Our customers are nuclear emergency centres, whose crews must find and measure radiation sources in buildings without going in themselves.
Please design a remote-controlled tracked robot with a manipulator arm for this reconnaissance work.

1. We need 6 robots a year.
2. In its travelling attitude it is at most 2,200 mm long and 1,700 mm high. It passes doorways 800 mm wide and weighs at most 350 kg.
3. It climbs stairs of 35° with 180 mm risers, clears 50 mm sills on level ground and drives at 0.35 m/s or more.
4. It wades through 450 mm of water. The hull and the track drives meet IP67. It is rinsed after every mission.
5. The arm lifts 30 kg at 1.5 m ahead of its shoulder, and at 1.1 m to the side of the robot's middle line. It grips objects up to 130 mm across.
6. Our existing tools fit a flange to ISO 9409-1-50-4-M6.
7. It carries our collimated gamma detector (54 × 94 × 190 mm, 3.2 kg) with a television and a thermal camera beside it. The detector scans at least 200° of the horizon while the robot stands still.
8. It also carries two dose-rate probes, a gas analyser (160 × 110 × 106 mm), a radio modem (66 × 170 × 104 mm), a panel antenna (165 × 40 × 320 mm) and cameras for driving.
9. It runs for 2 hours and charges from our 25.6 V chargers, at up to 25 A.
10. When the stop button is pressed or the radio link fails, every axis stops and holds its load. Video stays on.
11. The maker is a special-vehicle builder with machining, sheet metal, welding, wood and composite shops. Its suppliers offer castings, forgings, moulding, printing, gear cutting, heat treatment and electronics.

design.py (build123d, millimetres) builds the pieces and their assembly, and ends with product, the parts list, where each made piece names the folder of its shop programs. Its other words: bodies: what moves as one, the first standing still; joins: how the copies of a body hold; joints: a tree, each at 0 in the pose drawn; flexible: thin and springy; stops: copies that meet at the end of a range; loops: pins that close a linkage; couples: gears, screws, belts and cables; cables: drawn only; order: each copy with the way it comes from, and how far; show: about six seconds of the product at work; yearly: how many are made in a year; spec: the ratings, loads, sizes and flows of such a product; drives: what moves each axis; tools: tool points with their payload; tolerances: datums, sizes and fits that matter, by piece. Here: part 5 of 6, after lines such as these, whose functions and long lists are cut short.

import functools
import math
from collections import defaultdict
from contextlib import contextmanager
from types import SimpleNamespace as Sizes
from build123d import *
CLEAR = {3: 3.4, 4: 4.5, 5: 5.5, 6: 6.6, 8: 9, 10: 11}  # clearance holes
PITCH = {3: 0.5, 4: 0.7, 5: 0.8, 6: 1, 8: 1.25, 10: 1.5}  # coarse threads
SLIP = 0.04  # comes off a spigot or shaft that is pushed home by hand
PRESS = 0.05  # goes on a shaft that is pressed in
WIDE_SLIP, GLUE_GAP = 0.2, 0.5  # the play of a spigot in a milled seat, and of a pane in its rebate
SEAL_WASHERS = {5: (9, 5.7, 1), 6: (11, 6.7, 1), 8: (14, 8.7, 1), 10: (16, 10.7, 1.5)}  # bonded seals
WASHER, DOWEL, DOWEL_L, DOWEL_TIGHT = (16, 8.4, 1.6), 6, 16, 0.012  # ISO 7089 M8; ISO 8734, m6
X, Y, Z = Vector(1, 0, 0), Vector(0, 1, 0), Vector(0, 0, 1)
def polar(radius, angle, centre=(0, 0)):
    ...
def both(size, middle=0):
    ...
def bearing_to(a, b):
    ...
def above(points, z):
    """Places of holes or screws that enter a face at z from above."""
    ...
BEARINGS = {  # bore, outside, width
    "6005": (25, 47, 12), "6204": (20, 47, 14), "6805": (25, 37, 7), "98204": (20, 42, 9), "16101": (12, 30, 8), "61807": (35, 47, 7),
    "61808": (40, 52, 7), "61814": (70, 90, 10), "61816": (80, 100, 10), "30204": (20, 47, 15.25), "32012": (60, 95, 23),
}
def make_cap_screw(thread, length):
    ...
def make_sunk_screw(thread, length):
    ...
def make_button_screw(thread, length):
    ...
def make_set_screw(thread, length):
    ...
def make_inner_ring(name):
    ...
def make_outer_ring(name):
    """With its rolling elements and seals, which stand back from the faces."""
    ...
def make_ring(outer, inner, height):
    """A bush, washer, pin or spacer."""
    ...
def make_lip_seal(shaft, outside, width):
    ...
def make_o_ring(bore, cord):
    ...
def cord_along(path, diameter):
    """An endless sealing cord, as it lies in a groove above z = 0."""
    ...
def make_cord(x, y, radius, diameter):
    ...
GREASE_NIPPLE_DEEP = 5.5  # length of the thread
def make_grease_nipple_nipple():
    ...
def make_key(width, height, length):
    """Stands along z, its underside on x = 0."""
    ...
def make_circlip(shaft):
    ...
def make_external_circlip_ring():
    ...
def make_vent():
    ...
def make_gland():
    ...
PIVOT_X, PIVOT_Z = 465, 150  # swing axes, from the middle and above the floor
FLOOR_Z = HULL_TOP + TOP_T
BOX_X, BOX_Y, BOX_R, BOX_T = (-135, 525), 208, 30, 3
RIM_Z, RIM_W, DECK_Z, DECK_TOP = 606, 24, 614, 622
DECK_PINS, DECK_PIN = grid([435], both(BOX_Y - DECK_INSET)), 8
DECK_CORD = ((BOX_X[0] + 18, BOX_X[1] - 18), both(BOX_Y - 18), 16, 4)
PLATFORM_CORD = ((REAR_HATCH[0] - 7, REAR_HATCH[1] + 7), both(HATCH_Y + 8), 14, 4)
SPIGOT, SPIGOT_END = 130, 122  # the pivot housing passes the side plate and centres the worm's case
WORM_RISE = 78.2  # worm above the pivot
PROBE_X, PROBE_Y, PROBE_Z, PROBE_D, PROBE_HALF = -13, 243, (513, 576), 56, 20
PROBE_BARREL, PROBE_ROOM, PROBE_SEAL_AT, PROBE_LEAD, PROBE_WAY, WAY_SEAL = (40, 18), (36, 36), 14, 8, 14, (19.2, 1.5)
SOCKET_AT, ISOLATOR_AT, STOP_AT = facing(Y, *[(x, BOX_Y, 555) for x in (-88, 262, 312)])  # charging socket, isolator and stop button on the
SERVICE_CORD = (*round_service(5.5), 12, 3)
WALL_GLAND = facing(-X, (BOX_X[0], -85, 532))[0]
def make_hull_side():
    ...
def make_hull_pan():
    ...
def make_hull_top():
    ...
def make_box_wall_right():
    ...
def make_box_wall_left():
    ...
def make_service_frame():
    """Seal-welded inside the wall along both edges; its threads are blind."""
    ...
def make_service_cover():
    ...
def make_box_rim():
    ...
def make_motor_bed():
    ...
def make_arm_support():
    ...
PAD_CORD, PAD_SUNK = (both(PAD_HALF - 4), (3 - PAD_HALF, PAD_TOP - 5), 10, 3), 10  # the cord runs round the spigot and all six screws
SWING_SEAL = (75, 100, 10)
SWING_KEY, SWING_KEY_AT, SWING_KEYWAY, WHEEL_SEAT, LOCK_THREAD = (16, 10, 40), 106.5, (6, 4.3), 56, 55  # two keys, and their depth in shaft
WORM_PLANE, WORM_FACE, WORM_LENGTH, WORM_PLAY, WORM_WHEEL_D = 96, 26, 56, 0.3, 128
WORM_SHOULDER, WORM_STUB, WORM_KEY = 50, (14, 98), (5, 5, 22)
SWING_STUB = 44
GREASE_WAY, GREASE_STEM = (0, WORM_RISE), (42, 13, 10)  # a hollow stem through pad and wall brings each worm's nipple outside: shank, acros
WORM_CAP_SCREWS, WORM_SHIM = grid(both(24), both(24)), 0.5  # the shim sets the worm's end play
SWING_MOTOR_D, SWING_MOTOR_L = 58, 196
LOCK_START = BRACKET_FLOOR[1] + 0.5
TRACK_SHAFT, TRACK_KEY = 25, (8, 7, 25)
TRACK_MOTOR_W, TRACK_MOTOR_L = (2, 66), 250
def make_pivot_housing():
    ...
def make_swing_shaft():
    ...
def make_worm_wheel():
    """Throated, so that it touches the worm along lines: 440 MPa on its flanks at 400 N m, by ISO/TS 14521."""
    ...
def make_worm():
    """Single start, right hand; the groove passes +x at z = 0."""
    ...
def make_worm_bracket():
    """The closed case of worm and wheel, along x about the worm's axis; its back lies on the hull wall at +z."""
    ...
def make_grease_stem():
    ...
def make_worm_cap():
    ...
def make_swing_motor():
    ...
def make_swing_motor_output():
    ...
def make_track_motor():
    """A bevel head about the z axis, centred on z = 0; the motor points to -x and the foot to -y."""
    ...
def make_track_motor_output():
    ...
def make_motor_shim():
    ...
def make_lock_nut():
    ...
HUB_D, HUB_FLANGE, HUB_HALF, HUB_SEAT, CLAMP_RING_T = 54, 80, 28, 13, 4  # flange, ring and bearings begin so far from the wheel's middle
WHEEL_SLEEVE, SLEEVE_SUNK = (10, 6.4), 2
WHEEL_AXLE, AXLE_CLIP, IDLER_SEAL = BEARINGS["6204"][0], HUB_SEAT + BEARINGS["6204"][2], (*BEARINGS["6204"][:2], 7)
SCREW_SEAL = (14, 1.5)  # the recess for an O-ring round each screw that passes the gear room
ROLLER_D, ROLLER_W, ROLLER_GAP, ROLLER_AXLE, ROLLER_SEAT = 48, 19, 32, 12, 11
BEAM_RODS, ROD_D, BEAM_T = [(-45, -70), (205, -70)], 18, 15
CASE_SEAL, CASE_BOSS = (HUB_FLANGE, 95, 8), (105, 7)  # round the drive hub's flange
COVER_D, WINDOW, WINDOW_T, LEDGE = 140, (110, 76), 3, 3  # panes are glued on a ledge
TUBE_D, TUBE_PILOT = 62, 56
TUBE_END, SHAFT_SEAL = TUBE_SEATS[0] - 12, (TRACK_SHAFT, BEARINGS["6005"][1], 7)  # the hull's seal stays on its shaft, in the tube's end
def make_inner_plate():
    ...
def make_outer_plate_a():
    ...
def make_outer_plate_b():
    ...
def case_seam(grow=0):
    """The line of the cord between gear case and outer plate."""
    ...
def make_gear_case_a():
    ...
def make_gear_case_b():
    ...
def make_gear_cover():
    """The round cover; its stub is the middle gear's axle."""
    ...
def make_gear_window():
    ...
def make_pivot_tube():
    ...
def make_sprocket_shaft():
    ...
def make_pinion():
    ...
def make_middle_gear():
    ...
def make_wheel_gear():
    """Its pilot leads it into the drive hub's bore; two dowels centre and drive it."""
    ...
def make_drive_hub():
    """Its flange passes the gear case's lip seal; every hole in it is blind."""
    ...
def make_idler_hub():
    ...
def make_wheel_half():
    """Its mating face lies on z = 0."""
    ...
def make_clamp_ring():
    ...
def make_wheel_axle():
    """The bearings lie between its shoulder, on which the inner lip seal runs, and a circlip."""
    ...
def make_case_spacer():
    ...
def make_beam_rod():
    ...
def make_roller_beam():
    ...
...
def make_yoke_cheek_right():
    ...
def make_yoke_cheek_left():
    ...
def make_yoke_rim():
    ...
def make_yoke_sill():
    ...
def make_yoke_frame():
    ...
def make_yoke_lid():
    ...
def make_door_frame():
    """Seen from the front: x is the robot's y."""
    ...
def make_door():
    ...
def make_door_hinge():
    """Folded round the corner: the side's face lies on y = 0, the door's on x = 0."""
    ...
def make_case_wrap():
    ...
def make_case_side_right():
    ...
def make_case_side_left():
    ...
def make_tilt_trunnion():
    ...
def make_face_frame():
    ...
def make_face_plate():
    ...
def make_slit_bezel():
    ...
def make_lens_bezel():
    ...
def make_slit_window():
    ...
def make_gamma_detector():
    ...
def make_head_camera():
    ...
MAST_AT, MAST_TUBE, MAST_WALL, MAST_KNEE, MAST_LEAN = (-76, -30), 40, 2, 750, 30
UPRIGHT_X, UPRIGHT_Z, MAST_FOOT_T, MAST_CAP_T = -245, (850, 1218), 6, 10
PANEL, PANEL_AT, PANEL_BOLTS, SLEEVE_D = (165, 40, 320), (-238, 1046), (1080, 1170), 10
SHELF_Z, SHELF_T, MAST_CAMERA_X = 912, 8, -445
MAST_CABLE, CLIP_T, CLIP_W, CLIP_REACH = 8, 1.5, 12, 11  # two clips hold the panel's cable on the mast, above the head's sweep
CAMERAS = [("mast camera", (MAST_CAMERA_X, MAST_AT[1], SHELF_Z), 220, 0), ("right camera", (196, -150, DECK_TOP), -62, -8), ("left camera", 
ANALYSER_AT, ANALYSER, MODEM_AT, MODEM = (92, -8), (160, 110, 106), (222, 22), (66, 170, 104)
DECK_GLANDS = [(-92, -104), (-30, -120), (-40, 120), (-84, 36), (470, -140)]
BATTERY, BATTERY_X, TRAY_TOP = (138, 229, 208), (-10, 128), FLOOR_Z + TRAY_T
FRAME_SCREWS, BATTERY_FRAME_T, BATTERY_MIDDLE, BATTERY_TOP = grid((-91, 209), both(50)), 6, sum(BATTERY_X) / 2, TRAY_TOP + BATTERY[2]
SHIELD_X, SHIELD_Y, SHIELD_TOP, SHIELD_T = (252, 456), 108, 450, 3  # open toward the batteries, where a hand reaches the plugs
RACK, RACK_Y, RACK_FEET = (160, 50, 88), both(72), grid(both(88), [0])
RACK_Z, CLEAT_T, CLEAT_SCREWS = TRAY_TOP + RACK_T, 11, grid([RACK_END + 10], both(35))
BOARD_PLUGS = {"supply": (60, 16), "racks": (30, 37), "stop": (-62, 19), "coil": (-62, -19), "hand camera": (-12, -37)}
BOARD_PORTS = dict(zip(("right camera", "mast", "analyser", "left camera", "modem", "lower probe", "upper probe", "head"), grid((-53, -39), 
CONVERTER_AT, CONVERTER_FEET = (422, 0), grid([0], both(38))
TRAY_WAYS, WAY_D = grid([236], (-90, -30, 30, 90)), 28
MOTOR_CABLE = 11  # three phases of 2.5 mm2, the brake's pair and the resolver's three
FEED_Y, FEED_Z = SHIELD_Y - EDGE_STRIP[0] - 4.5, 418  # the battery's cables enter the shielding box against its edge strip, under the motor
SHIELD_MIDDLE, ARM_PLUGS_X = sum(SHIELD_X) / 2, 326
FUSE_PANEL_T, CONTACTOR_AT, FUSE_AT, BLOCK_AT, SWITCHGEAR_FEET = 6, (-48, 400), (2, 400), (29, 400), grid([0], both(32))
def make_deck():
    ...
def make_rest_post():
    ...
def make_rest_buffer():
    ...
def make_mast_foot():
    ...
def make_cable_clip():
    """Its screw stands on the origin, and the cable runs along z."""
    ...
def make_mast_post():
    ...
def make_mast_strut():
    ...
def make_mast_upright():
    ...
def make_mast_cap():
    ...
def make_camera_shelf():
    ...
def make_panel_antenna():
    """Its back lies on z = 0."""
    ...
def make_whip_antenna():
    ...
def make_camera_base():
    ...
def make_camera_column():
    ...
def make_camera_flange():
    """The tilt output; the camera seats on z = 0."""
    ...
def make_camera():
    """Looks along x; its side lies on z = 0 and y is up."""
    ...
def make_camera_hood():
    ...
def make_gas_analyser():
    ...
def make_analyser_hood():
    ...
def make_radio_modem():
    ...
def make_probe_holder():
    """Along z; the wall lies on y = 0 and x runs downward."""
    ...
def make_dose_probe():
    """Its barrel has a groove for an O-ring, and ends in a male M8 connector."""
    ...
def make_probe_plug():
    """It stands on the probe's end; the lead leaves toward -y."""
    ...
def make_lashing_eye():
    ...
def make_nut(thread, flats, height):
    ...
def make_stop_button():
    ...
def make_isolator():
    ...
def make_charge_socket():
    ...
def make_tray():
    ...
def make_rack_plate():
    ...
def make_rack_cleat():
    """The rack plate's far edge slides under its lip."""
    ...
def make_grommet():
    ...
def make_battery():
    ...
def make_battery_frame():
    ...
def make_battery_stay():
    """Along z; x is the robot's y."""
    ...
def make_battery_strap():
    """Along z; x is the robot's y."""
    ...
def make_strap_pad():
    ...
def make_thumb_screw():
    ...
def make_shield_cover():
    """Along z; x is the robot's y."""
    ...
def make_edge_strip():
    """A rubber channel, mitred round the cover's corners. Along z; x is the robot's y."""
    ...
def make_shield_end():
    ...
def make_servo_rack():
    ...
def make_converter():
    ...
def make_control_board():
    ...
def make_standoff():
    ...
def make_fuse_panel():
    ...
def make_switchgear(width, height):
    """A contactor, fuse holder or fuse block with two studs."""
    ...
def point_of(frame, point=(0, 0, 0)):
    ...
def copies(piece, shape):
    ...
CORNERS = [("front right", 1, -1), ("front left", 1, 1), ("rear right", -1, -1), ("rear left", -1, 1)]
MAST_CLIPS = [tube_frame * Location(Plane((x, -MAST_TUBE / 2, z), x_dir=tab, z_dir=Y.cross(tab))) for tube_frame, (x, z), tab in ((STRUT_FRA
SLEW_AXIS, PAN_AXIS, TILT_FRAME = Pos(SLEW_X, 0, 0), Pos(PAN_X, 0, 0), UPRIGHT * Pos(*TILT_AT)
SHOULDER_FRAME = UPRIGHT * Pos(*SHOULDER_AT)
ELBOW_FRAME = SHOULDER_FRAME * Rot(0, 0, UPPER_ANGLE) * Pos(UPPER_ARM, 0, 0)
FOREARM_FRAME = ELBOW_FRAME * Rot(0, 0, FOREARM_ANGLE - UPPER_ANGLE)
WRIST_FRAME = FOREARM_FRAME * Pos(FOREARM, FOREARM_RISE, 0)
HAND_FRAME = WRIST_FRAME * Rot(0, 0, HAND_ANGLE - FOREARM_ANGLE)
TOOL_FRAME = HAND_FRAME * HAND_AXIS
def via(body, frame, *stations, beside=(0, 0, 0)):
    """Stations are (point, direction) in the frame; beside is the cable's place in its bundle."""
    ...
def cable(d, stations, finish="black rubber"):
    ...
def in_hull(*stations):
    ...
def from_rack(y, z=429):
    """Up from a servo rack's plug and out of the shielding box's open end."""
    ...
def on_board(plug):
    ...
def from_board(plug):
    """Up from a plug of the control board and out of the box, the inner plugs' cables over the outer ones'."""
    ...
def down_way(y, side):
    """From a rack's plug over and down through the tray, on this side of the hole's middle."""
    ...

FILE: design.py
def lay_power():
    top, (rear, front), stud = BATTERY_TOP + 8, BATTERY_X, FUSE_PANEL_T + BOX_T - BOX_Y + 10
    cable(9, in_hull(((rear, 92, top), Z), ((BATTERY_MIDDLE, 92, top + 40), X), ((front, 92, top), -Z)))
    cable(9, in_hull(((rear, -92, top), Z), ((rear, -120, top + 28), -Y), ((FUSE_AT[0], -150, top - 10), -Z), ((FUSE_AT[0], stud + 22, FUSE_AT[1] + 14), (0, -1, -2))), finish="red rubber")
    cable(9, in_hull(((FUSE_AT[0], stud + 22, FUSE_AT[1] - 14), (-1, 2, -2)), ((-24, -134, 358), -X), ((CONTACTOR_AT[0], stud + 50, CONTACTOR_AT[1] - 14), Z)), finish="red rubber")
    feed = in_hull(((186, -126, 450), X), ((SHIELD_X[0], -FEED_Y, FEED_Z), X), ((SHIELD_X[0] + 68, -103, 432), X), ((SHIELD_X[0] + 104, -84, RACK_Z + RACK[2]), (1, 0.3, -2)))
    cable(9, in_hull(((CONTACTOR_AT[0], stud + 50, CONTACTOR_AT[1] + 14), (1, 0.4, 1)), ((30, -126, 450), X)) + feed, finish="red rubber")
    switch_in, switch_out = (Vector(ISOLATOR_AT.position.X + x, BOX_Y - 50, ISOLATOR_AT.position.Z) for x in both(12))
    cable(9, in_hull(((front, -92, top), Z), ((front + 20, -50, top + 56), Y), ((front + 50, 70, top + 56), (1, 2, 0)), (switch_in, Y)))
    cable(9, in_hull((switch_out, -Y), ((240, 112, 530), (-2, 0, -1)), ((210, 110, 470), -Z), ((SHIELD_X[0], FEED_Y, FEED_Z), X), ((SHIELD_X[0] + 68, 103, 432), X), ((SHIELD_X[0] + 104, 84, RACK_Z + RACK[2]), (1, -0.3, -2))))
    plus, minus = (Vector(BLOCK_AT[0], stud + 30, z) for z in both(14, BLOCK_AT[1])[::-1])
    cable(5, in_hull(((FUSE_AT[0], stud + 22, FUSE_AT[1] - 14), (0, 1, 1)), (plus + (-22, 14, -2), (1, 0, 1)), (plus, (1, -2, 0))), finish="red rubber")
    cable(5, in_hull((switch_out, (0, -1, 1)), ((200, 40, 594), (-1, -2, 0)), ((110, -130, 560), (-1, -1, -2)), ((76, -146, 420), -Z), (minus, (-2, -1, 0))))
    cable(9, in_hull((SOCKET_AT.position - Y * 24, -Y), ((-92, -78, 555), -Y), ((-50, -130, 520), (2, 0, -1)), (plus, (0, -1, -3))))  # charging
    for x, finish in ((414, "red rubber"), (426, "black rubber")):  # the bus from rack to rack
        cable(7, in_hull(((x, RACK_Y[0] + RACK[1] / 2, 398), Y), ((x, RACK_Y[1] - RACK[1] / 2, 398), Y)), finish=finish)
    cable(4, in_hull((plus, (1, 1, 0)), ((90, -134, 406), X), ((196, -130, 400), X), ((216, -92, 378), (0.3, 2, -1)), ((236, -68, 366), (1, 0.6, -0.3)), ((SHIELD_X[0] + 20, -43, 356), X), ((370, -43, 356), X), ((396, -30, 368), (2, 1, 0)), ((CONVERTER_AT[0] - 10, -20, RACK_Z + 32), -Z)))
    cable(6, in_hull(((CONVERTER_AT[0], 16, RACK_Z + 32), Z), ((404, 16, 370), -X), (on_board(BOARD_PLUGS["supply"]), -Z)))
    cable(4, in_hull((on_board(BOARD_PLUGS["racks"]), Z), ((on_board(BOARD_PLUGS["racks"]).X, RACK_Y[1] - RACK[1] / 2, 356), Y)))
    cable(3.5, in_hull((on_board(BOARD_PLUGS["hand camera"]), Z), ((ARM_PLUGS_X - 10, RACK_Y[0] + RACK[1] / 2, 372), -Y)), finish="white rubber")  # joins the arm's bus cable in its plug
    cable(4, from_board(BOARD_PLUGS["stop"]) + in_hull(((206, 22, 460), Z), ((216, 60, 516), (1, 2, 1)), ((284, 104, 554), (2, 1, 0.3)), (STOP_AT.position - Y * 44, Y)))
    cable(4, from_board(BOARD_PLUGS["coil"]) + in_hull(((208, -40, 440), -Y), ((208, -110, 470), -Y), ((170, -140, 480), -X), ((-20, -160, 470), -X), ((CONTACTOR_AT[0], stud + 20, CONTACTOR_AT[1] + 24), -Z)))


def lay_chassis():
    x, bend = TRAY_WAYS[0][0] - 2.5, 3 * MOTOR_CABLE + 1
    for side in (-1, 1):
        for y, motor_y, top in ((side * 90, side * WORM_PLANE, PIVOT_Z + WORM_RISE + SWING_MOTOR_D / 2), (side * 30, side * sum(TRACK_MOTOR_W) / 2, PIVOT_Z + 31)):
            lane, tunnel = y - side * (MOTOR_CABLE / 2 + 0.2), FLOOR_Z - 2 - bend
            cable(MOTOR_CABLE, down_way(y, side) + in_hull(((x, motor_y, top), -Z)))
            cable(MOTOR_CABLE, down_way(y, -side) + in_hull(((x - bend, lane, tunnel), -X), ((bend - x, motor_y, max(tunnel, top + bend)), -X), ((-x, motor_y, max(tunnel - bend, top)), -Z), *[((-x, motor_y, top), -Z)] * (top < tunnel - bend)))
    slew_motor = SLEW_X + SLEW.at[0] - SLEW.motor.d / 2 + 1.5
    cable(6, from_rack(RACK_Y[1]) + in_hull(((224, 71, 434), (-3, 0, 2)), ((208, 62, 478), (0, -1, 5)), ((204, 20, 526), (0, -1, 1)), ((slew_motor, 0, 546), X)))


def lay_head():
    hold, tunnel = "head pan", 270
    for (_, gland), side, d in zip(PLATFORM_GLANDS, (-1, 1), (5, 6)):
        route = (from_board(BOARD_PORTS["head"]) if side > 0 else from_rack(-50, 422)) + in_hull(((TRAY_WAYS[0][0], side * 26, 400), -Z), ((TRAY_WAYS[0][0] + 8, side * 30, FLOOR_Z + 20), -Z), ((TRAY_WAYS[0][0] + 8, side * 30, FLOOR_Z - 4), -Z), ((TRAY_WAYS[0][0], side * 14, tunnel + 4), (-2, -side, -1)), ((200, side * 10, tunnel), -X), ((-200, side * 14, tunnel), -X))
        route += in_hull(((PAN_X + 26, gland, FLOOR_Z - 52), -X), ((PAN_X, gland, FLOOR_Z - 26), Z), ((PAN_X, gland, PLATFORM_TOP + 2), Z), ((PAN_X, side * 4, PLINTH_TOP), Z))
        route += via(hold, PAN_AXIS, ((0, side * 4, YOKE_Z), Z), ((0, side * 26, 458), Y * side), ((0, side * 104, 458), Y * side), ((-6, side * 128, 484), Z))
        if side < 0:
            cable(d, route + via(hold, TILT_FRAME, ((26, -104, CHEEK_IN + WORM_UNIT_L / 2), Y)))
        else:
            route += via(hold, TILT_FRAME, ((0, -24, -136), Y)) + via("head tilt", TILT_FRAME, ((0, 0, -112), Z), ((0, 0, -80), Z), ((30, 8, -20), Z), ((26, 8, SLIT_AT[0] - 20), (-1, 0, 2)), ((0, SLIT_AT[1], SLIT_AT[0]), -X))
            cable(d, route)
    for x, y in LENSES:
        cable(3, via("head tilt", TILT_FRAME, ((-40, y + 4, SLIT_AT[0] - 22), -Z), ((CASE_FRONT + 110, y, x + 12), (-1, 0, -1)), ((CASE_FRONT + 80, y, x), -X)))
    wall, base = WALL_GLAND.position, (PAN_AXIS * BASE_GLAND).position
    cable(7, from_rack(RACK_Y[0]) + in_hull(((222, -66, 436), (-3, 1, 2)), ((206, -58, 480), Z), ((170, -40, 574), -X), ((-70, wall.Y, wall.Z + 14), (-3, 0, -1)), (wall + X * 14, -X), (wall - X * 26, -X), ((-178, -150, 500), (0, -2, -2)), ((-182, -160, 452), (0, 1, -1)),
                                           ((-215, -120, 420), (-2, 0, -1)), ((-325, -160, 378), -X), (base - Y * 26, Y), (base + Y * 22, Y), ((PAN_X, -42, base.Z), Y)))


def lay_deck():
    def from_gland(k, port):
        (x, y), lane = DECK_GLANDS[k], BOARD_PORTS[port][1] * 1.4
        under = Vector(x - 206, y - lane, 0).normalized()
        return from_board(BOARD_PORTS[port]) + in_hull(((208, lane, 466), Z), ((206, lane, 540), Z), (Vector(x, y, 582) - under * 30, under), ((x, y, DECK_Z - 2), Z), ((x, y, DECK_TOP + 26), Z))

    back, front, y = PANEL_AT[0] - PANEL[0] / 2, PANEL_AT[0] + PANEL[0] / 2, MAST_AT[1] - MAST_TUBE / 2 - PANEL[1] / 2
    loop = (-CLIP_REACH, MAST_CABLE / 2 + CLIP_T)
    clipped = [station for clip in MAST_CLIPS for station in via("hull", clip, *[((*loop, -s), -Z) for s in both(CLIP_W / 2)])]
    cable(MAST_CABLE, from_gland(0, "mast") + in_hull(((-100, -96, 740), (-1, 2, 6))) + clipped + in_hull(((-322, -72, 884), (-3, -1, 3)), ((-350, -76, 990), Z), ((back, y, 1030), X)))
    cable(6, in_hull(((back, y + 10, 1014), -X), ((-348, -40, 962), (-1, 0, -2)), ((MAST_CAMERA_X + 30, MAST_AT[1], 934), -X)))
    cable(8, in_hull(((front, y, 900), X), ((-40, y, 878), (2, 0, -1)), ((12, y, 815), -Z), ((-31, y, 772), -X), ((-88, y, 750), (-1, 0, -1)), ((-90, y, 690), (1, 0, -2)),
                     ((-30, -56, 634), (2, 1, -0.4)), ((-8, 20, 627), Y), ((40, 78, 627), X), ((130, 78, 627), X), ((MODEM_AT[0] - MODEM[0] / 2, 78, 650), X)))
    whip = UPRIGHT_X - 11, MAST_AT[1]  # down inside the upright, past the sleeves, and up into the panel's diplexer
    cable(4, in_hull(((UPRIGHT_X, MAST_AT[1], UPRIGHT_Z[1] + 2), -Z), ((*whip, PANEL_BOLTS[1] + 10), -Z), ((*whip, UPRIGHT_Z[0]), -Z), ((whip[0], (whip[1] + y) / 2, UPRIGHT_Z[0] - 15), -Y), ((whip[0], y, UPRIGHT_Z[0]), Z), ((whip[0], y, PANEL_AT[1] - PANEL[2] / 2), Z)))
    cable(7, from_gland(1, "right camera") + in_hull(((0, -140, 672), X), ((90, -170, 634), X), ((CAMERAS[1][1][0] - 30, -172, 646), X)))
    cable(7, from_gland(2, "left camera") + in_hull(((-14, 120, 672), X), ((CAMERAS[2][1][0] - 30, 120, 660), X)))
    cable(7, from_gland(3, "analyser") + in_hull(((-56, 36, 674), X), ((ANALYSER_AT[0] - ANALYSER[0] / 2, 30, 656), X)))
    x, y = DECK_GLANDS[4]
    cable(8, from_board(BOARD_PORTS["modem"]) + in_hull(((214, -50, 466), Z), ((222, -90, 530), (1, -1, 2)), ((270, -130, 566), X), ((x - 36, y, 576), X), ((x, y, DECK_Z - 2), Z), ((x, y, DECK_TOP + 26), Z),
                     ((x - 28, y, DECK_TOP + 52), -X), ((360, -128, 634), -X), ((296, -80, 640), (-1, 0.4, 0.2)), ((MODEM_AT[0] + MODEM[0] / 2, -50, 650), -X)))
    for z, port in zip(PROBE_Z, (BOARD_PORTS["lower probe"], BOARD_PORTS["upper probe"])):  # dose probes, through the wall to their plugs
        cable(4, from_board(port) + in_hull(((216, port[1] - 10, 462), Z), ((210, -90, z - 14), (0, -2, 1)), ((170, -140, z), -X), ((50, -160, z), -X), ((PROBE_X + PROBE_LEAD, 8 - BOX_Y, z), -Y), ((PROBE_X + PROBE_LEAD, 14 - PROBE_Y, z), -Y)))


def across_fork(joint, frame, on, angle, y, onward=0):
    """Out through the left cheek, along under its cover, over the resolver and in through the trunnion, y beside the middle; the way turns there toward onward."""
    fork, span, cover = frame * Rot(0, 0, bearing_to(joint.at, (0, 0))), math.hypot(*joint.at), -joint.half - CHEEK_T - RESOLVER_OUT - 10
    bend = BEARINGS[joint.bearing][0] / 2 + 3
    stations = via(on, fork, ((-span - 4, 0, 2 - joint.half), (4, 0, -4)), ((joint.motor.d / 2 + 20 - span, 0, cover), X), ((-bend, 0, cover), X), beside=Y * y)
    return stations + via(joint.name.lower(), frame * Rot(0, 0, angle + onward), ((0, y, cover + bend + RESOLVER_OUT), Z))


def lay_resolver(joint, frame, on):
    """From the motor's cap, beside the loom, to the joint's resolver."""
    span, face, beside = math.hypot(*joint.at), -joint.half - CHEEK_T, joint.way - 2.5
    end = -math.sqrt((joint.resolver[0] / 2) ** 2 - beside**2)
    cable(3, via(on, frame * Rot(0, 0, bearing_to(joint.at, (0, 0))), ((-span, beside, joint.half - joint.motor.length - MOTOR_CAP), -Z), ((-span, beside, face), -Z),
                 ((9 - span, beside, face - 9), X), ((end, beside, face - 6), X)))


def lay_arm():
    forearm, upper_arm, rack = FOREARM_FRAME * FOREARM_AXIS, SHOULDER_FRAME * Rot(0, 0, UPPER_ANGLE), RACK_Y[1] - RACK[1] / 2
    brake, driver, wrist_angle = BRAKE_END, FORE_TUBE[1] - FORE_SPIGOT, HAND_ANGLE - FOREARM_ANGLE

    def to_turret(name, side, z):
        """From a plug on a rack's inner face, near the shielding box's open end."""
        _, x, y = LOOM[name]
        stations = in_hull(((ARM_PLUGS_X, side * rack, z), -Y * side), ((ARM_PLUGS_X + 30, side * 18, z), (1, -0.2 * side, 0)), ((SLEW_X + x, y, SHIELD_TOP - 4), Z))
        return stations + via("slew", SLEW_AXIS, ((0, 0, SLEW_GUARD_Z[0]), Z), ((0, 0, SLEW_GUARD_Z[1] - 2), Z), ((*TURRET_WAY, TURRET_Z[0]), Z), ((*TURRET_WAY, TURRET_Z[1] + 6), Z), beside=(x, y, 0))

    def to_upper_arm(name, side, z):
        y = -LOOM[name][1]
        return (to_turret(name, side, z) + across_fork(SHOULDER, SHOULDER_FRAME, "slew", UPPER_ANGLE, y)
                + via("shoulder", upper_arm, ((26, 0, -BEAM_WAY - 7), X), ((72, 0, -BEAM_WAY - 1), X), ((BEAM_X[1] + 4, 0, -BEAM_WAY - 2), X), beside=Y * y))

    def to_forearm(name, side, z):
        y, onward = math.copysign(4.2, -LOOM[name][1]), bearing_to((0, 0), ELBOW_WAY)
        return (to_upper_arm(name, side, z) + across_fork(ELBOW, ELBOW_FRAME, "shoulder", FOREARM_ANGLE - UPPER_ANGLE, y, onward)
                + via("elbow", FOREARM_FRAME * Rot(0, 0, onward), ((26, y, -30), X), ((70, y, -28), (6, 0, 1))))

    def to_wrist(y):
        """From the forearm's driver."""
        return via("forearm roll", forearm, ((0, -14, driver), Z), ((0, -WRIST_WAY - 2, NECK_END - 20), Z), ((0, -WRIST_WAY - 2, NECK_END + 10), Z), beside=X * y)

    def to_hand(y):
        return to_wrist(y) + across_fork(WRIST, WRIST_FRAME, "forearm roll", wrist_angle, y, -30) + via("wrist", HAND_FRAME, ((16, -10, -22), (3, -2, 0.3)), ((50, 3 - HAND_DROP, -21), (6, -1.4, 0.8)), ((70, -HAND_DROP, -16), (5, 0, 2)), beside=Y * y)

    def to_gripper(y):
        return to_hand(y) + via("wrist", TOOL_FRAME, ((y / 2, 0, -66), Z)) + via("gripper roll", TOOL_FRAME, ((y / 2, 0, TOOL_FACE), Z))

    cable(LOOM["shoulder"][0], to_turret("shoulder", -1, 396) + via("slew", SHOULDER_FRAME * Pos(*SHOULDER.at), ((0, -SHOULDER.motor.cap / 2, -TURRET_WAY[1] - LOOM["shoulder"][2]), Y)))
    cable(LOOM["elbow"][0], to_upper_arm("elbow", 1, 384) + via("shoulder", ELBOW_FRAME * Pos(*ELBOW.at), ((-ELBOW.motor.cap / 2, 0, -22), X)))
    cable(LOOM["roll"][0], to_forearm("roll", 1, 398) + via("elbow", forearm, ((-3, -24, -32), Z), ((0, -25.5, brake), Z)))
    cable(LOOM["bus"][0], to_forearm("bus", -1, 372) + via("elbow", forearm, ((-7, -12, -46), (1, 1.6, 1.8))) + via("forearm roll", forearm, *[((0, 0, z), Z) for z in (*ROLL_GUARD_Z, driver - DRIVER_L)]))
    cable(4.5, via("elbow", forearm, ((0, 25, brake), -Z), ((12, 18, brake - 20), (3, -2, 0)), ((27, 3, brake - 10), (1, -0.6, 2)), *[((*STATOR_LEAD, z), Z) for z in (brake + 6, STATOR_AT - 5)]))
    cable(3, via("elbow", forearm, ((-8, 24, brake), -Z), ((-8, 24, ROLL_RESOLVER_AT - 2), -Z), ((-11, 16, ROLL_RESOLVER_AT - 11), (-1, -3, 0)), ((-13, 7, ROLL_RESOLVER_AT), Z)))  # the roll's resolver
    for fork in ((SHOULDER, SHOULDER_FRAME, "slew"), (ELBOW, ELBOW_FRAME, "shoulder"), (WRIST, WRIST_FRAME, "forearm roll")):
        lay_resolver(*fork)
    cable(7, via("forearm roll", forearm, ((0, -6, driver), Z), *[((0, 4 - WRIST_WAY, z), Z) for z in (NECK_END - 20, NECK_END + 10)]) + via("forearm roll", WRIST_FRAME * Pos(*WRIST.at), ((-WRIST.motor.cap / 2, 0, 3 - WRIST_WAY), X)))
    cable(5, to_hand(0) + via("wrist", TOOL_FRAME, ((0, -16, -66), Z)))
    cable(5, to_gripper(-5.2) + via("gripper roll", TOOL_FRAME, ((-6, 0, PALM_Z[0] - 56), Z)))
    cable(3.5, to_gripper(4.6) + via("gripper roll", TOOL_FRAME, ((12, 0, 27), (3, 0, 1)), ((BARREL[1] / 2 - 1, 0, BARREL_LEAD), X), ((BARREL[0] / 2 + 1, 0, BARREL_LEAD), X), ((62, 0, 4), -Z), ((84, 0, -84), (1, 0, -1)), ((170, 0, -78), (1, 0, 1)), ((176, 0, -40), (-1, 0, 2)), ((148, 0, -44), (-1, 0, -2)), ((128, 0, -62), -X), ((HAND_CAMERA_AT, 0, HAND_CLAMP[0] - 92), Z)), finish="white rubber")


lay_power()
lay_chassis()
lay_head()
lay_deck()
lay_arm()


if __name__ == "__main__":
    assembly = Compound(children=[
        *copies("Hull side", make_hull_side()),  # Hull side
        *copies("Hull pan", make_hull_pan()),  # Hull pan
        *copies("Motor bed", make_motor_bed()),  # Motor bed
        *copies("Hull top", make_hull_top()),  # Hull top
        *copies("Arm support", make_arm_support()),  # Arm support
        *copies("Box wall right", make_box_wall_right()),  # Box wall right
        *copies("Box wall left", make_box_wall_left()),  # Box wall left
        *copies("Service frame", make_service_frame()),  # Service frame
        *copies("Box rim", make_box_rim()),  # Box rim
        *copies("Lashing eye", make_lashing_eye()),  # Lashing eye
        *copies("Track motor", make_track_motor()),  # Track motor
        *copies("Track motor output", make_track_motor_output()),  # Track motor output
        *copies("Motor shim", make_motor_shim()),  # Motor shim
        *copies("Pivot housing", make_pivot_housing()),  # Pivot housing
        *copies("Bearing 32012 outer", make_outer_ring("32012")),  # Bearing 32012 outer
        *copies("Bearing 32012 inner", make_inner_ring("32012")),  # Bearing 32012 inner
        *copies("Swing seal", make_lip_seal(*SWING_SEAL)),  # Swing seal
        *copies("Swing shaft", make_swing_shaft()),  # Swing shaft
        *copies("Spigot O-ring", make_o_ring(SPIGOT - 3.5, 2)),  # Spigot O-ring
        *copies("Shaft seal", make_lip_seal(*SHAFT_SEAL)),  # Shaft seal
        *copies("Tube O-ring", make_o_ring(TUBE_PILOT - 3.5, 2)),  # Tube O-ring
        *copies("Key 16x10x40", make_key(*SWING_KEY)),  # Key 16x10x40
        *copies("Worm wheel", make_worm_wheel()),  # Worm wheel
        *copies("Lock nut", make_lock_nut()),  # Lock nut
        *copies("Stub O-ring", make_o_ring(SWING_STUB - 3.5, 2)),  # Stub O-ring
        *copies("Pivot cord", make_cord(*PAD_CORD)),  # Pivot cord
        *copies("Bonded seal M8", make_ring(*SEAL_WASHERS[8])),  # Bonded seal M8
        *copies("Worm bracket", make_worm_bracket()),  # Worm bracket
        *copies("Grease stem", make_grease_stem()),  # Grease stem
        *copies("Grease nipple", make_grease_nipple_nipple()),  # Grease nipple
        *copies("Worm", make_worm()),  # Worm
        *copies("Bearing 30204 outer", make_outer_ring("30204")),  # Bearing 30204 outer
        *copies("Bearing 30204 inner", make_inner_ring("30204")),  # Bearing 30204 inner
        *copies("Worm shim", make_ring(BEARINGS["30204"][1] - WIDE_SLIP, 37, WORM_SHIM)),  # Worm shim
        *copies("Worm cap", make_worm_cap()),  # Worm cap
        *copies("Key 5x5x22", make_key(*WORM_KEY)),  # Key 5x5x22
        *copies("Swing motor", make_swing_motor()),  # Swing motor
        *copies("Swing motor output", make_swing_motor_output()),  # Swing motor output
        *copies("Inner plate", make_inner_plate()),  # Inner plate
        *copies("Wheel axle", make_wheel_axle()),  # Wheel axle
        *copies("Drive hub", make_drive_hub()),  # Drive hub
        *copies("Idler hub", make_idler_hub()),  # Idler hub
        *copies("Circlip 20", make_external_circlip_ring()),  # Circlip 20
        *copies("Idler seal", make_lip_seal(*IDLER_SEAL)),  # Idler seal
        *copies("Screw O-ring", make_o_ring(SCREW_SEAL[0] - 4, 2)),  # Screw O-ring
        *copies("Bearing 6204 outer", make_outer_ring("6204")),  # Bearing 6204 outer
        *copies("Bearing 6204 inner", make_inner_ring("6204")),  # Bearing 6204 inner
        *copies("Wheel half", make_wheel_half()),  # Wheel half
        *copies("Wheel sleeve", make_ring(WHEEL_SLEEVE[0] - SLIP, WHEEL_SLEEVE[1], 2 * HUB_HALF + SLEEVE_SUNK)),  # Wheel sleeve
        *copies("Clamp ring", make_clamp_ring()),  # Clamp ring
        *copies("Tension block", make_tension_block()),  # Tension block
        *copies("Washer M8", make_ring(*WASHER)),  # Washer M8
        *copies("Case spacer", make_case_spacer()),  # Case spacer
        *copies("Roller beam", make_roller_beam()),  # Roller beam
        *copies("Beam rod", make_beam_rod()),  # Beam rod
        *copies("Roller bush", make_ring(ROLLER_AXLE + 2, ROLLER_AXLE, BEAM_T)),  # Roller bush
        *copies("Roller axle", make_roller_axle()),  # Roller axle
        *copies("Roller O-ring", make_o_ring(ROLLER_AXLE + 2, 2)),  # Roller O-ring
        *copies("Roller", make_roller()),  # Roller
        *copies("Top axle", make_top_axle()),  # Top axle
        *copies("Top roller", make_top_roller()),  # Top roller
        *copies("Pivot tube", make_pivot_tube()),  # Pivot tube
        *copies("Sprocket shaft", make_sprocket_shaft()),  # Sprocket shaft
        *copies("Bearing 6005 outer", make_outer_ring("6005")),  # Bearing 6005 outer
        *copies("Bearing 6005 inner", make_inner_ring("6005")),  # Bearing 6005 inner
        *copies("Key 8x7x25", make_key(*TRACK_KEY)),  # Key 8x7x25
        *copies("Track belt", make_track_belt()),  # Track belt
        *copies("Gear case A", make_gear_case_a()),  # Gear case A
        *copies("Wheel seal", make_lip_seal(*CASE_SEAL)),  # Wheel seal
        *copies("Case cord", cord_along(case_seam(), 2)),  # Case cord
        *copies("Pinion", make_pinion()),  # Pinion
        *copies("Circlip 25", make_circlip(TRACK_SHAFT)),  # Circlip 25
        *copies("Wheel gear", make_wheel_gear()),  # Wheel gear
        *copies("Middle gear", make_middle_gear()),  # Middle gear
        *copies("Bearing 98204 outer", make_outer_ring("98204")),  # Bearing 98204 outer
        *copies("Bearing 98204 inner", make_inner_ring("98204")),  # Bearing 98204 inner
        *copies("Outer plate A", make_outer_plate_a()),  # Outer plate A
        *copies("Gear cover", make_gear_cover()),  # Gear cover
        *copies("Cover O-ring", make_o_ring(COVER_D - 3.5, 2)),  # Cover O-ring
        *copies("Gear window", make_gear_window()),  # Gear window
        *copies("Gear case B", make_gear_case_b()),  # Gear case B
        *copies("Outer plate B", make_outer_plate_b()),  # Outer plate B
        *copies("Cable gland", make_gland()),  # Cable gland
        *copies("Gland nut", make_nut(16, 19, 3)),  # Gland nut
        *copies("Pressure vent", make_vent()),  # Pressure vent
        *copies("Probe holder", make_probe_holder()),  # Probe holder
        *copies("Way O-ring", make_o_ring(PROBE_WAY + 1, 2)),  # Way O-ring
        *copies("Loom bush 14", make_loom_bush(PROBE_WAY)),  # Loom bush 14
        *copies("Bonded seal M5", make_ring(*SEAL_WASHERS[5])),  # Bonded seal M5
        *copies("Dose probe", make_dose_probe()),  # Dose probe
        *copies("Probe O-ring", make_o_ring(PROBE_BARREL[0] - 3.5, 2)),  # Probe O-ring
        *copies("Probe plug", make_probe_plug()),  # Probe plug
        *copies("Tray", make_tray()),  # Tray
        *copies("Rack cleat", make_rack_cleat()),  # Rack cleat
        *copies("Rack plate", make_rack_plate()),  # Rack plate
        *copies("Servo rack", make_servo_rack()),  # Servo rack
        *copies("Converter", make_converter()),  # Converter
        *copies("Standoff", make_standoff()),  # Standoff
        *copies("Control board", make_control_board()),  # Control board
        *copies("Shield cover", make_shield_cover()),  # Shield cover
        *copies("Shield end", make_shield_end()),  # Shield end
        *copies("Edge strip", make_edge_strip()),  # Edge strip
        *copies("Grommet", make_grommet()),  # Grommet
        *copies("Fuse panel", make_fuse_panel()),  # Fuse panel
        *copies("Contactor", make_switchgear(46, 50)),  # Contactor
        *copies("Main fuse", make_switchgear(26, 22)),  # Main fuse
        *copies("Fuse block", make_switchgear(22, 30)),  # Fuse block
        *copies("Bonded seal M6", make_ring(*SEAL_WASHERS[6])),  # Bonded seal M6

        *copies("Battery frame", make_battery_frame()),  # Battery frame
        *copies("Battery stay", make_battery_stay()),  # Battery stay
        *copies("Battery", make_battery()),  # Battery
        *copies("Battery strap", make_battery_strap()),  # Battery strap
        *copies("Strap pad", make_strap_pad()),  # Strap pad
        *copies("Thumb screw", make_thumb_screw()),  # Thumb screw
        *copies("Slew plate", make_slew_plate()),  # Slew plate
        *copies("Slew rib", make_slew_rib()),  # Slew rib
        *copies("Pin 6x16", make_ring(DOWEL + DOWEL_TIGHT, 0, DOWEL_L)),  # Pin 6x16
        *copies("Oversize pin 6x16", make_ring(HUB_PIN, 0, DOWEL_L)),  # Oversize pin 6x16
        *copies("Slew motor", make_flat_motor(SLEW.motor)),  # Slew motor
        *copies("Slew motor shaft", make_flat_motor_shaft()),  # Slew motor shaft
        *copies("Key 3x3x16", make_key(*PULLEY_KEY)),  # Key 3x3x16
        *copies("Motor pulley", make_motor_pulley()),  # Motor pulley
        *copies("Reducer 45 housing", make_reducer_housing(REDUCER_45)),  # Reducer 45 housing
        *copies("Reducer 45 output", make_reducer_output(REDUCER_45)),  # Reducer 45 output
        *copies("Reducer 45 input", make_reducer_input(REDUCER_45)),  # Reducer 45 input
        *copies("Pulley 50", make_reducer_pulley(SHOULDER)),  # Pulley 50
        *copies("Belt 90", make_toothed_belt(SHOULDER)),  # Belt 90
        *copies("Slew hub", make_slew_hub()),  # Slew hub
        *copies("Slew guard", make_slew_guard()),  # Slew guard
        *copies("Slew O-ring", make_o_ring(SLEW_HUB_D - 4.2, 3)),  # Slew O-ring
        *copies("Stop button", make_stop_button()),  # Stop button
        *copies("Panel nut", make_nut(22, 27, 5)),  # Panel nut
        *copies("Charge socket", make_charge_socket()),  # Charge socket
        *copies("Isolator", make_isolator()),  # Isolator
        *copies("Deck", make_deck()),  # Deck
        *copies("Pin 8x16", make_ring(DECK_PIN + DOWEL_TIGHT, 0, DOWEL_L)),  # Pin 8x16
        *copies("Deck cord", make_cord(*DECK_CORD)),  # Deck cord
        *copies("Rest post", make_rest_post()),  # Rest post
        *copies("Rest buffer", make_rest_buffer()),  # Rest buffer
        *copies("Service cover", make_service_cover()),  # Service cover
        *copies("Service cord", make_cord(*SERVICE_CORD)),  # Service cord
        *copies("Platform", make_platform()),  # Platform
        *copies("Plinth side", make_plinth_side()),  # Plinth side
        *copies("Plinth", make_plinth()),  # Plinth
        *copies("Platform cord", make_cord(*PLATFORM_CORD)),  # Platform cord
        *copies("Pan base", make_pan_base()),  # Pan base
        *copies("Base cover", make_base_cover()),  # Base cover
        *copies("Gland plate", make_gland_plate()),  # Gland plate
        *copies("Worm unit", make_worm_unit()),  # Worm unit
        *copies("Worm unit output", make_worm_unit_output()),  # Worm unit output
        *copies("Bearing 61816 outer", make_outer_ring("61816")),  # Bearing 61816 outer
        *copies("Bearing 61816 inner", make_inner_ring("61816")),  # Bearing 61816 inner
        *copies("Pedestal", make_pedestal()),  # Pedestal
        *copies("Yoke floor", make_yoke_floor()),  # Yoke floor
        *copies("Yoke core", make_yoke_core()),  # Yoke core
        *copies("Yoke sill", make_yoke_sill()),  # Yoke sill
        *copies("Yoke cheek right", make_yoke_cheek_right()),  # Yoke cheek right
        *copies("Yoke cheek left", make_yoke_cheek_left()),  # Yoke cheek left
        *copies("Yoke rim", make_yoke_rim()),  # Yoke rim
        *copies("Yoke frame", make_yoke_frame()),  # Yoke frame
        *copies("Door frame", make_door_frame()),  # Door frame
        *copies("Bearing 6805 outer", make_outer_ring("6805")),  # Bearing 6805 outer
        *copies("Bearing 6805 inner", make_inner_ring("6805")),  # Bearing 6805 inner
        *copies("Case wrap", make_case_wrap()),  # Case wrap
        *copies("Face frame", make_face_frame()),  # Face frame
        *copies("Case side right", make_case_side_right()),  # Case side right
        *copies("Case side left", make_case_side_left()),  # Case side left
        *copies("Tilt trunnion", make_tilt_trunnion()),  # Tilt trunnion
        *copies("Trunnion grommet", make_ring(TRUNNION_BORE + PRESS, 7, TRUNNION_Z[1] - TRUNNION_Z[0] + 2)),  # Trunnion grommet
        *copies("Circlip 24", make_circlip(TRUNNION_SEAT)),  # Circlip 24
        *copies("Face plate", make_face_plate()),  # Face plate
        *copies("Gamma detector", make_gamma_detector()),  # Gamma detector
        *copies("Head camera", make_head_camera()),  # Head camera
        *copies("Thermal camera", make_head_camera()),  # Thermal camera
        *copies("Slit window", make_slit_window()),  # Slit window
        *copies("Lens window", make_ring(LENS_D - GLUE_GAP, 0, 3)),  # Lens window
        *copies("Thermal window", make_ring(LENS_D - GLUE_GAP, 0, 3)),  # Thermal window
        *copies("Slit bezel", make_slit_bezel()),  # Slit bezel
        *copies("Lens bezel", make_lens_bezel()),  # Lens bezel
        *copies("Yoke lid", make_yoke_lid()),  # Yoke lid
        *copies("Door", make_door()),  # Door
        *copies("Door hinge", make_door_hinge()),  # Door hinge
        *copies("Mast foot", make_mast_foot()),  # Mast foot
        *copies("Mast post", make_mast_post()),  # Mast post
        *copies("Mast strut", make_mast_strut()),  # Mast strut
        *copies("Mast upright", make_mast_upright()),  # Mast upright
        *copies("Mast cap", make_mast_cap()),  # Mast cap
        *copies("Camera shelf", make_camera_shelf()),  # Camera shelf
        *copies("Cable clip", make_cable_clip()),  # Cable clip
        *copies("Whip antenna", make_whip_antenna()),  # Whip antenna
        *copies("Panel antenna", make_panel_antenna()),  # Panel antenna
        *copies("Spacer sleeve", make_ring(SLEEVE_D, 6.4, MAST_TUBE - MAST_WALL)),  # Spacer sleeve
        *copies("Camera base", make_camera_base()),  # Camera base
        *copies("Camera column", make_camera_column()),  # Camera column
        *copies("Camera flange", make_camera_flange()),  # Camera flange
        *copies("Camera", make_camera()),  # Camera
        *copies("Camera hood", make_camera_hood()),  # Camera hood
        *copies("Gas analyser", make_gas_analyser()),  # Gas analyser
        *copies("Analyser hood", make_analyser_hood()),  # Analyser hood
        *copies("Radio modem", make_radio_modem()),  # Radio modem
        *copies("Turret block", make_turret_block()),  # Turret block
        *copies("Turret plate", make_turret_plate()),  # Turret plate
        *copies("Bonded seal M10", make_ring(*SEAL_WASHERS[10])),  # Bonded seal M10
        *copies("Turret gland", make_turret_gland()),  # Turret gland
        *copies("Pin 10x24", make_ring(SHOULDER.pin[0] + DOWEL_TIGHT, 0, SHOULDER.pin[1])),  # Pin 10x24
        *copies("Turret O-ring", make_o_ring(TURRET_CORD - 3, 3)),  # Turret O-ring
        *copies("Shoulder cheek right", make_shoulder_cheek_right()),  # Shoulder cheek right
        *copies("Shoulder motor", make_flat_motor(SHOULDER.motor)),  # Shoulder motor
        *copies("Shoulder motor shaft", make_flat_motor_shaft()),  # Shoulder motor shaft
        *copies("Shoulder hub", make_shoulder_hub()),  # Shoulder hub
        *copies("Shoulder saddle", make_shoulder_saddle()),  # Shoulder saddle
        *copies("Arm shell", make_arm_shell()),  # Arm shell
        *copies("Elbow block", make_elbow_block()),  # Elbow block
        *copies("Pin 8x24", make_ring(ELBOW.pin[0] + DOWEL_TIGHT, 0, ELBOW.pin[1])),  # Pin 8x24
        *copies("Drum O-ring 45", make_o_ring(REDUCER_45.d - 4, 3)),  # Drum O-ring 45
        *copies("Shoulder lid", make_shoulder_lid()),  # Shoulder lid
        *copies("Loom bush 33", make_loom_bush(trunnion_way(SHOULDER))),  # Loom bush 33
        *copies("Loom bush 27", make_loom_bush(trunnion_mouth(ELBOW))),  # Loom bush 27
        *copies("Shoulder cheek left", make_shoulder_cheek_left()),  # Shoulder cheek left
        *copies("Bearing 61808 outer", make_outer_ring("61808")),  # Bearing 61808 outer
        *copies("Bearing 61808 inner", make_inner_ring("61808")),  # Bearing 61808 inner
        *copies("Resolver 90 stator", make_resolver_ring(*SHOULDER.resolver, False)),  # Resolver 90 stator
        *copies("Resolver 90 rotor", make_resolver_ring(*SHOULDER.resolver, True)),  # Resolver 90 rotor
        *copies("Shoulder cover right", make_shoulder_cover_right()),  # Shoulder cover right
        *copies("Shoulder cover left", make_shoulder_cover_left()),  # Shoulder cover left
        *copies("Elbow cheek right", make_elbow_cheek_right()),  # Elbow cheek right
        *copies("Elbow motor", make_flat_motor(ELBOW.motor)),  # Elbow motor
        *copies("Elbow motor shaft", make_flat_motor_shaft()),  # Elbow motor shaft
        *copies("Elbow housing", make_elbow_housing()),  # Elbow housing
        *copies("Elbow cap", make_elbow_cap()),  # Elbow cap
        *copies("Reducer 40 housing", make_reducer_housing(REDUCER_40)),  # Reducer 40 housing
        *copies("Reducer 40 output", make_reducer_output(REDUCER_40)),  # Reducer 40 output
        *copies("Reducer 40 input", make_reducer_input(REDUCER_40)),  # Reducer 40 input
        *copies("Drum O-ring 40", make_o_ring(REDUCER_40.d - 4, 3)),  # Drum O-ring 40
        *copies("Elbow lid", make_elbow_lid()),  # Elbow lid
        *copies("Pulley 40", make_reducer_pulley(ELBOW)),  # Pulley 40
        *copies("Belt 110", make_toothed_belt(ELBOW)),  # Belt 110
        *copies("Elbow cheek left", make_elbow_cheek_left()),  # Elbow cheek left
        *copies("Resolver 72 stator", make_resolver_ring(*ELBOW.resolver, False)),  # Resolver 72 stator
        *copies("Resolver 72 rotor", make_resolver_ring(*ELBOW.resolver, True)),  # Resolver 72 rotor
        *copies("Elbow cover", make_elbow_cover()),  # Elbow cover
        *copies("Elbow cover left", make_elbow_cover_left()),  # Elbow cover left
        *copies("Motor tube", make_motor_tube()),  # Motor tube
        *copies("Reducer 25 housing", make_reducer_housing(REDUCER_25)),  # Reducer 25 housing
        *copies("Reducer 25 output", make_reducer_output(REDUCER_25)),  # Reducer 25 output
        *copies("Reducer 25 input", make_reducer_input(REDUCER_25)),  # Reducer 25 input
        *copies("Drum O-ring 25", make_o_ring(REDUCER_25.d - 4, 3)),  # Drum O-ring 25
        *copies("Roll stator", make_roll_stator()),  # Roll stator
        *copies("Rotor shaft", make_rotor_shaft()),  # Rotor shaft
        *copies("Roll rotor", make_ring(STATOR[1] - 1, 40, STATOR[2] + 4)),  # Roll rotor
        *copies("Bearing 61807 outer", make_outer_ring("61807")),  # Bearing 61807 outer
        *copies("Bearing 61807 inner", make_inner_ring("61807")),  # Bearing 61807 inner
        *copies("Roll shield", make_roll_shield()),  # Roll shield
        *copies("Stator lead grommet", make_ring(CLEAR[5] + PRESS, 4.5, 11)),  # Stator lead grommet
        *copies("Ring brake", make_ring_brake()),  # Ring brake
        *copies("Ring brake disc", make_ring_brake_disc()),  # Ring brake disc
        *copies("Resolver holder", make_resolver_holder()),  # Resolver holder
        *copies("Bearing 16101 outer", make_outer_ring("16101")),  # Bearing 16101 outer
        *copies("Bearing 16101 inner", make_inner_ring("16101")),  # Bearing 16101 inner
        *copies("Resolver 37 stator", make_resolver_ring(*ROLL_RESOLVER, False)),  # Resolver 37 stator
        *copies("Resolver 37 rotor", make_resolver_ring(*ROLL_RESOLVER, True)),  # Resolver 37 rotor
        *copies("Rest bar", make_rest_bar()),  # Rest bar
        *copies("Forearm flange", make_forearm_flange()),  # Forearm flange
        *copies("Roll guard", make_roll_guard()),  # Roll guard
        *copies("Bearing 61814 outer", make_outer_ring("61814")),  # Bearing 61814 outer
        *copies("Bearing 61814 inner", make_inner_ring("61814")),  # Bearing 61814 inner
        *copies("Forearm tube", make_forearm_tube()),  # Forearm tube
        *copies("Wrist block", make_wrist_block()),  # Wrist block
        *copies("Pin 5x16", make_ring(WRIST.pin[0] + DOWEL_TIGHT, 0, WRIST.pin[1])),  # Pin 5x16
        *copies("Pin 8x20", make_ring(8.03, 0, 20)),  # Pin 8x20
        *copies("Wrist neck", make_wrist_neck()),  # Wrist neck
        *copies("Forearm driver", make_forearm_driver()),  # Forearm driver
        *copies("Wrist cheek right", make_wrist_cheek_right()),  # Wrist cheek right
        *copies("Wrist motor", make_flat_motor(WRIST.motor)),  # Wrist motor
        *copies("Wrist motor shaft", make_flat_motor_shaft()),  # Wrist motor shaft
        *copies("Wrist body", make_wrist_body()),  # Wrist body
        *copies("Wrist lid", make_wrist_lid()),  # Wrist lid
        *copies("Loom bush 18", make_loom_bush(trunnion_way(WRIST))),  # Loom bush 18
        *copies("Loom bush 17", make_loom_bush(trunnion_mouth(WRIST))),  # Loom bush 17
        *copies("Pulley 30", make_reducer_pulley(WRIST)),  # Pulley 30
        *copies("Belt 82", make_toothed_belt(WRIST)),  # Belt 82
        *copies("Wrist cheek left", make_wrist_cheek_left()),  # Wrist cheek left
        *copies("Resolver 52 stator", make_resolver_ring(*WRIST.resolver, False)),  # Resolver 52 stator
        *copies("Resolver 52 rotor", make_resolver_ring(*WRIST.resolver, True)),  # Resolver 52 rotor
        *copies("Wrist cover", make_wrist_cover()),  # Wrist cover
        *copies("Wrist cover left", make_wrist_cover_left()),  # Wrist cover left
        *copies("Roll actuator", make_roll_actuator()),  # Roll actuator
        *copies("Roll actuator output", make_roll_actuator_output()),  # Roll actuator output
        *copies("Gripper barrel", make_gripper_barrel()),  # Gripper barrel
        *copies("Camera lead grommet", make_ring(8 + PRESS, 3.5, 8)),  # Camera lead grommet
        *copies("Camera clamp", make_camera_clamp()),  # Camera clamp
        *copies("Hand camera", make_hand_camera()),  # Hand camera
        *copies("Palm", make_palm()),  # Palm
        *copies("Jaw motor", make_jaw_motor()),  # Jaw motor
        *copies("Jaw screw", make_jaw_screw()),  # Jaw screw
        *copies("Jaw nut", make_jaw_nut()),  # Jaw nut
        *copies("Nut pad", make_nut_pad()),  # Nut pad
        *copies("Nut stop", make_nut_stop()),  # Nut stop
        *copies("Drive link", make_drive_link()),  # Drive link
        *copies("Guide link", make_guide_link()),  # Guide link
        *copies("Finger", make_finger()),  # Finger
        *copies("Pin 8x32", make_ring(8.03, 0, 32)),  # Pin 8x32
        *copies("Pin 6x32", make_ring(6.03, 0, 32)),  # Pin 6x32
        *copies("Button screw M3x6", make_button_screw(3, 6)),  # Button screw M3x6
        *copies("Button screw M4x8", make_button_screw(4, 8)),  # Button screw M4x8
        *copies("Button screw M5x5", make_button_screw(5, 5)),  # Button screw M5x5
        *copies("Button screw M6x8", make_button_screw(6, 8)),  # Button screw M6x8
        *copies("Button screw M6x16", make_button_screw(6, 16)),  # Button screw M6x16
        *copies("Button screw M8x20", make_button_screw(8, 20)),  # Button screw M8x20
        *copies("Cap screw M3x6", make_cap_screw(3, 6)),  # Cap screw M3x6
        *copies("Cap screw M3x10", make_cap_screw(3, 10)),  # Cap screw M3x10
        *copies("Cap screw M3x12", make_cap_screw(3, 12)),  # Cap screw M3x12
        *copies("Cap screw M3x35", make_cap_screw(3, 35)),  # Cap screw M3x35
        *copies("Cap screw M4x16", make_cap_screw(4, 16)),  # Cap screw M4x16
        *copies("Cap screw M5x8", make_cap_screw(5, 8)),  # Cap screw M5x8
        *copies("Cap screw M5x10", make_cap_screw(5, 10)),  # Cap screw M5x10
        *copies("Cap screw M5x12", make_cap_screw(5, 12)),  # Cap screw M5x12
        *copies("Cap screw M5x14", make_cap_screw(5, 14)),  # Cap screw M5x14
        *copies("Cap screw M5x16", make_cap_screw(5, 16)),  # Cap screw M5x16
        *copies("Cap screw M5x20", make_cap_screw(5, 20)),  # Cap screw M5x20
        *copies("Cap screw M5x45", make_cap_screw(5, 45)),  # Cap screw M5x45
        *copies("Cap screw M5x50", make_cap_screw(5, 50)),  # Cap screw M5x50
        *copies("Cap screw M6x8", make_cap_screw(6, 8)),  # Cap screw M6x8
        *copies("Cap screw M6x10", make_cap_screw(6, 10)),  # Cap screw M6x10
        *copies("Cap screw M6x12", make_cap_screw(6, 12)),  # Cap screw M6x12
        *copies("Cap screw M6x14", make_cap_screw(6, 14)),  # Cap screw M6x14
        *copies("Cap screw M6x16", make_cap_screw(6, 16)),  # Cap screw M6x16
        *copies("Cap screw M6x18", make_cap_screw(6, 18)),  # Cap screw M6x18
        *copies("Cap screw M6x45", make_cap_screw(6, 45)),  # Cap screw M6x45
        *copies("Cap screw M6x50", make_cap_screw(6, 50)),  # Cap screw M6x50
        *copies("Cap screw M6x70", make_cap_screw(6, 70)),  # Cap screw M6x70
        *copies("Cap screw M6x120", make_cap_screw(6, 120)),  # Cap screw M6x120
        *copies("Cap screw M8x20", make_cap_screw(8, 20)),  # Cap screw M8x20
        *copies("Cap screw M8x25", make_cap_screw(8, 25)),  # Cap screw M8x25
        *copies("Cap screw M8x40", make_cap_screw(8, 40)),  # Cap screw M8x40
        *copies("Cap screw M10x25", make_cap_screw(10, 25)),  # Cap screw M10x25
        *copies("Set screw M4x6", make_set_screw(4, 6)),  # Set screw M4x6
        *copies("Set screw M5x8", make_set_screw(5, 8)),  # Set screw M5x8
        *copies("Set screw M6x45", make_set_screw(6, 45)),  # Set screw M6x45
        *copies("Sunk screw M3x16", make_sunk_screw(3, 16)),  # Sunk screw M3x16
        *copies("Sunk screw M3x25", make_sunk_screw(3, 25)),  # Sunk screw M3x25
        *copies("Sunk screw M3x40", make_sunk_screw(3, 40)),  # Sunk screw M3x40
        *copies("Sunk screw M4x10", make_sunk_screw(4, 10)),  # Sunk screw M4x10
        *copies("Sunk screw M4x12", make_sunk_screw(4, 12)),  # Sunk screw M4x12
        *copies("Sunk screw M4x16", make_sunk_screw(4, 16)),  # Sunk screw M4x16
        *copies("Sunk screw M4x20", make_sunk_screw(4, 20)),  # Sunk screw M4x20
        *copies("Sunk screw M4x25", make_sunk_screw(4, 25)),  # Sunk screw M4x25
        *copies("Sunk screw M4x40", make_sunk_screw(4, 40)),  # Sunk screw M4x40
        *copies("Sunk screw M5x10", make_sunk_screw(5, 10)),  # Sunk screw M5x10
        *copies("Sunk screw M5x14", make_sunk_screw(5, 14)),  # Sunk screw M5x14
        *copies("Sunk screw M5x16", make_sunk_screw(5, 16)),  # Sunk screw M5x16
        *copies("Sunk screw M5x18", make_sunk_screw(5, 18)),  # Sunk screw M5x18
        *copies("Sunk screw M5x20", make_sunk_screw(5, 20)),  # Sunk screw M5x20
        *copies("Sunk screw M6x16", make_sunk_screw(6, 16)),  # Sunk screw M6x16
        *copies("Sunk screw M6x20", make_sunk_screw(6, 20)),  # Sunk screw M6x20
        *copies("Sunk screw M6x25", make_sunk_screw(6, 25)),  # Sunk screw M6x25
        *copies("Sunk screw M8x20", make_sunk_screw(8, 20)),  # Sunk screw M8x20
        *copies("Sunk screw M8x25", make_sunk_screw(8, 25)),  # Sunk screw M8x25
        *copies("Sunk screw M8x35", make_sunk_screw(8, 35)),  # Sunk screw M8x35
    ])

GREY, PALE, YELLOW, WHITE = "#7b8593 paint", "#c3c9cc paint", "#dea312 paint", "#d6d6cc plastic"


def thread(d, start, end, pitch=None, male=False):
    return {"male": male, "d": d, "pitch": pitch or PITCH[d], "from": list(start), "to": list(end)}


def threads(places, d, depth):
    return [thread(d, point_of(place), point_of(place, (0, 0, -depth))) for place in places]


def hub_tolerances(unit, face, way):
    """For a link's hub that seats on a reducer's output at the height face; way leads into its web. The dowels' holes are held to that face and to the boss's seat."""
    datums = [[*polar(DOWEL, bearing_to((0, 0), unit.pins[0]) + 90, unit.pins[0]), face], [unit.boss / 2, 0, face + way * BOSS_SUNK / 2]]
    holes = [point_of(place) for place in above(unit.pins, face + way * unit.web / 2)]
    return {"general": "ISO 2768-mK", "datums": [point_of(Pos(*datum)) for datum in datums], "features": [{"at": hole, "size": "H7", "position": PIN_POSITION} for hole in holes]}


SWINGS, TRACKS = ([f"{corner} {axis}" for corner, *_ in CORNERS] for axis in ("swing", "track"))

product = {
    "name": "Radiation reconnaissance robot on four swinging track units",
    "yearly": 6,
    # Screws are class 10.9 with a zinc flake coat, and go in with thread locker. It also seals the threads that pass the deck.
    "pieces": {
        "Hull side": {"folder": "hull_side", "material": "aluminium 5052-H32", "finish": GREY},
        "Hull pan": {"folder": "hull_pan", "material": "aluminium 5052-H32", "finish": GREY},
        "Motor bed": {"folder": "motor_bed", "material": "aluminium 6061-T6", "finish": GREY},
        "Hull top": {"folder": "hull_top", "material": "aluminium 5052-H32", "finish": GREY},
        "Arm support": {"folder": "arm_support", "material": "aluminium 6061-T6", "finish": GREY},
        "Box wall right": {"folder": "box_wall_right", "material": "aluminium 5052-H32", "finish": GREY},
        "Box wall left": {"folder": "box_wall_left", "material": "aluminium 5052-H32", "finish": GREY},
        "Service frame": {"folder": "service_frame", "material": "aluminium 5052-H32", "finish": GREY},
        "Box rim": {"folder": "box_rim", "material": "aluminium 5052-H32", "finish": GREY},
        "Lashing eye": {"folder": "lashing_eye", "material": "aluminium 5052-H32", "finish": PALE},
        "Track motor": {"bought": "bevel planetary gear motor 24 V 300 W, 70 to 1, 58 N m, hollow output, spring brake, resolver", "material": "aluminium", "finish": "black paint", "grams": 3800},
        "Track motor output": {"bought": "bevel planetary gear motor 24 V 300 W, 70 to 1, 58 N m, hollow output, spring brake, resolver", "material": "steel", "finish": "steel", "grams": 430},
        "Motor shim": {"bought": "laminated peel shim 98 x 63 x 2, cut to shape, peeled to about 1", "material": "aluminium", "finish": "aluminium", "grams": 16},
        "Pivot housing": {"folder": "pivot_housing", "material": "aluminium 6061-T6", "finish": GREY},
        "Bearing 32012 outer": {"bought": "taper roller bearing 32012, 60 x 95 x 23", "material": "bearing steel 100Cr6", "finish": "steel", "grams": 370},
        "Bearing 32012 inner": {"bought": "taper roller bearing 32012, 60 x 95 x 23", "material": "bearing steel 100Cr6", "finish": "steel", "grams": 220},
        "Swing seal": {"bought": "rotary shaft seal 75 x 100 x 10, double lip, EPDM", "material": "rubber EPDM", "finish": "black rubber", "grams": 60},
        "Swing shaft": {"folder": "swing_shaft", "material": "alloy steel 42CrMo4", "finish": GREY, "threads": [thread(LOCK_THREAD, (0, 0, LOCK_START), (0, 0, WORM_PLANE - WORM_FACE / 2 - 2), 2, True)]},
        "Spigot O-ring": {"bought": "O-ring 125 x 2, EPDM", "material": "rubber EPDM", "finish": "black rubber", "grams": 1.5},
        "Shaft seal": {"bought": "rotary shaft seal 25 x 47 x 7, double lip, EPDM", "material": "rubber EPDM", "finish": "black rubber", "grams": 13},
        "Tube O-ring": {"bought": "O-ring 52 x 2, EPDM", "material": "rubber EPDM", "finish": "black rubber", "grams": 0.6},
        "Key 16x10x40": {"bought": "parallel key DIN 6885 A 16 x 10 x 40", "material": "steel C45", "finish": "steel", "grams": 46},
        "Worm wheel": {"bought": "throated worm wheel, module 3, 40 teeth, for a 36 mm single-start worm, CuSn12Ni, finish bored 56 with two keyways", "material": "bronze", "finish": "bronze", "grams": 2460},
        "Lock nut": {"bought": "bearing lock nut KM11, M55 x 2, self-locking", "material": "steel", "finish": "steel", "grams": 160, "threads": [thread(LOCK_THREAD, (0, 0, 0), (0, 0, 11), 2)]},
        "Stub O-ring": {"bought": "O-ring 40 x 2, EPDM", "material": "rubber EPDM", "finish": "black rubber", "grams": 0.5},
        "Pivot cord": {"bought": "O-ring cord 3 mm, EPDM, spliced, 663 long", "material": "rubber EPDM", "finish": "black rubber", "grams": 5.4},
        "Bonded seal M8": {"bought": "bonded seal M8, 8.7 x 14 x 1, nitrile, 400 bar", "material": "steel", "finish": "zinc steel", "grams": 0.6},
        "Worm bracket": {"folder": "worm_bracket", "material": "aluminium 6061-T6", "finish": "aluminium"},
        "Grease stem": {"bought": "grease nipple extension, M8 x 42 male to M6 female, bore 3", "material": "stainless steel", "finish": "stainless steel", "grams": 24, "threads": [thread(8, (0, 0, -GREASE_STEM[0]), (0, 0, 0), male=True), thread(6, (0, 0, GREASE_STEM[2]), (0, 0, GREASE_STEM[2] - 8))]},
        "Grease nipple": {"bought": "grease nipple M6, DIN 71412 C, 90 degrees", "material": "zinc steel", "finish": "zinc steel", "grams": 8.3, "threads": [thread(6, (0, 0, -GREASE_NIPPLE_DEEP), (0, 0, 0), male=True)]},
        "Worm": {"folder": "worm", "material": "alloy steel 42CrMo4", "finish": "steel"},
        "Bearing 30204 outer": {"bought": "sealed taper roller bearing 20 x 47 x 15.25", "material": "bearing steel 100Cr6", "finish": "steel", "grams": 80},
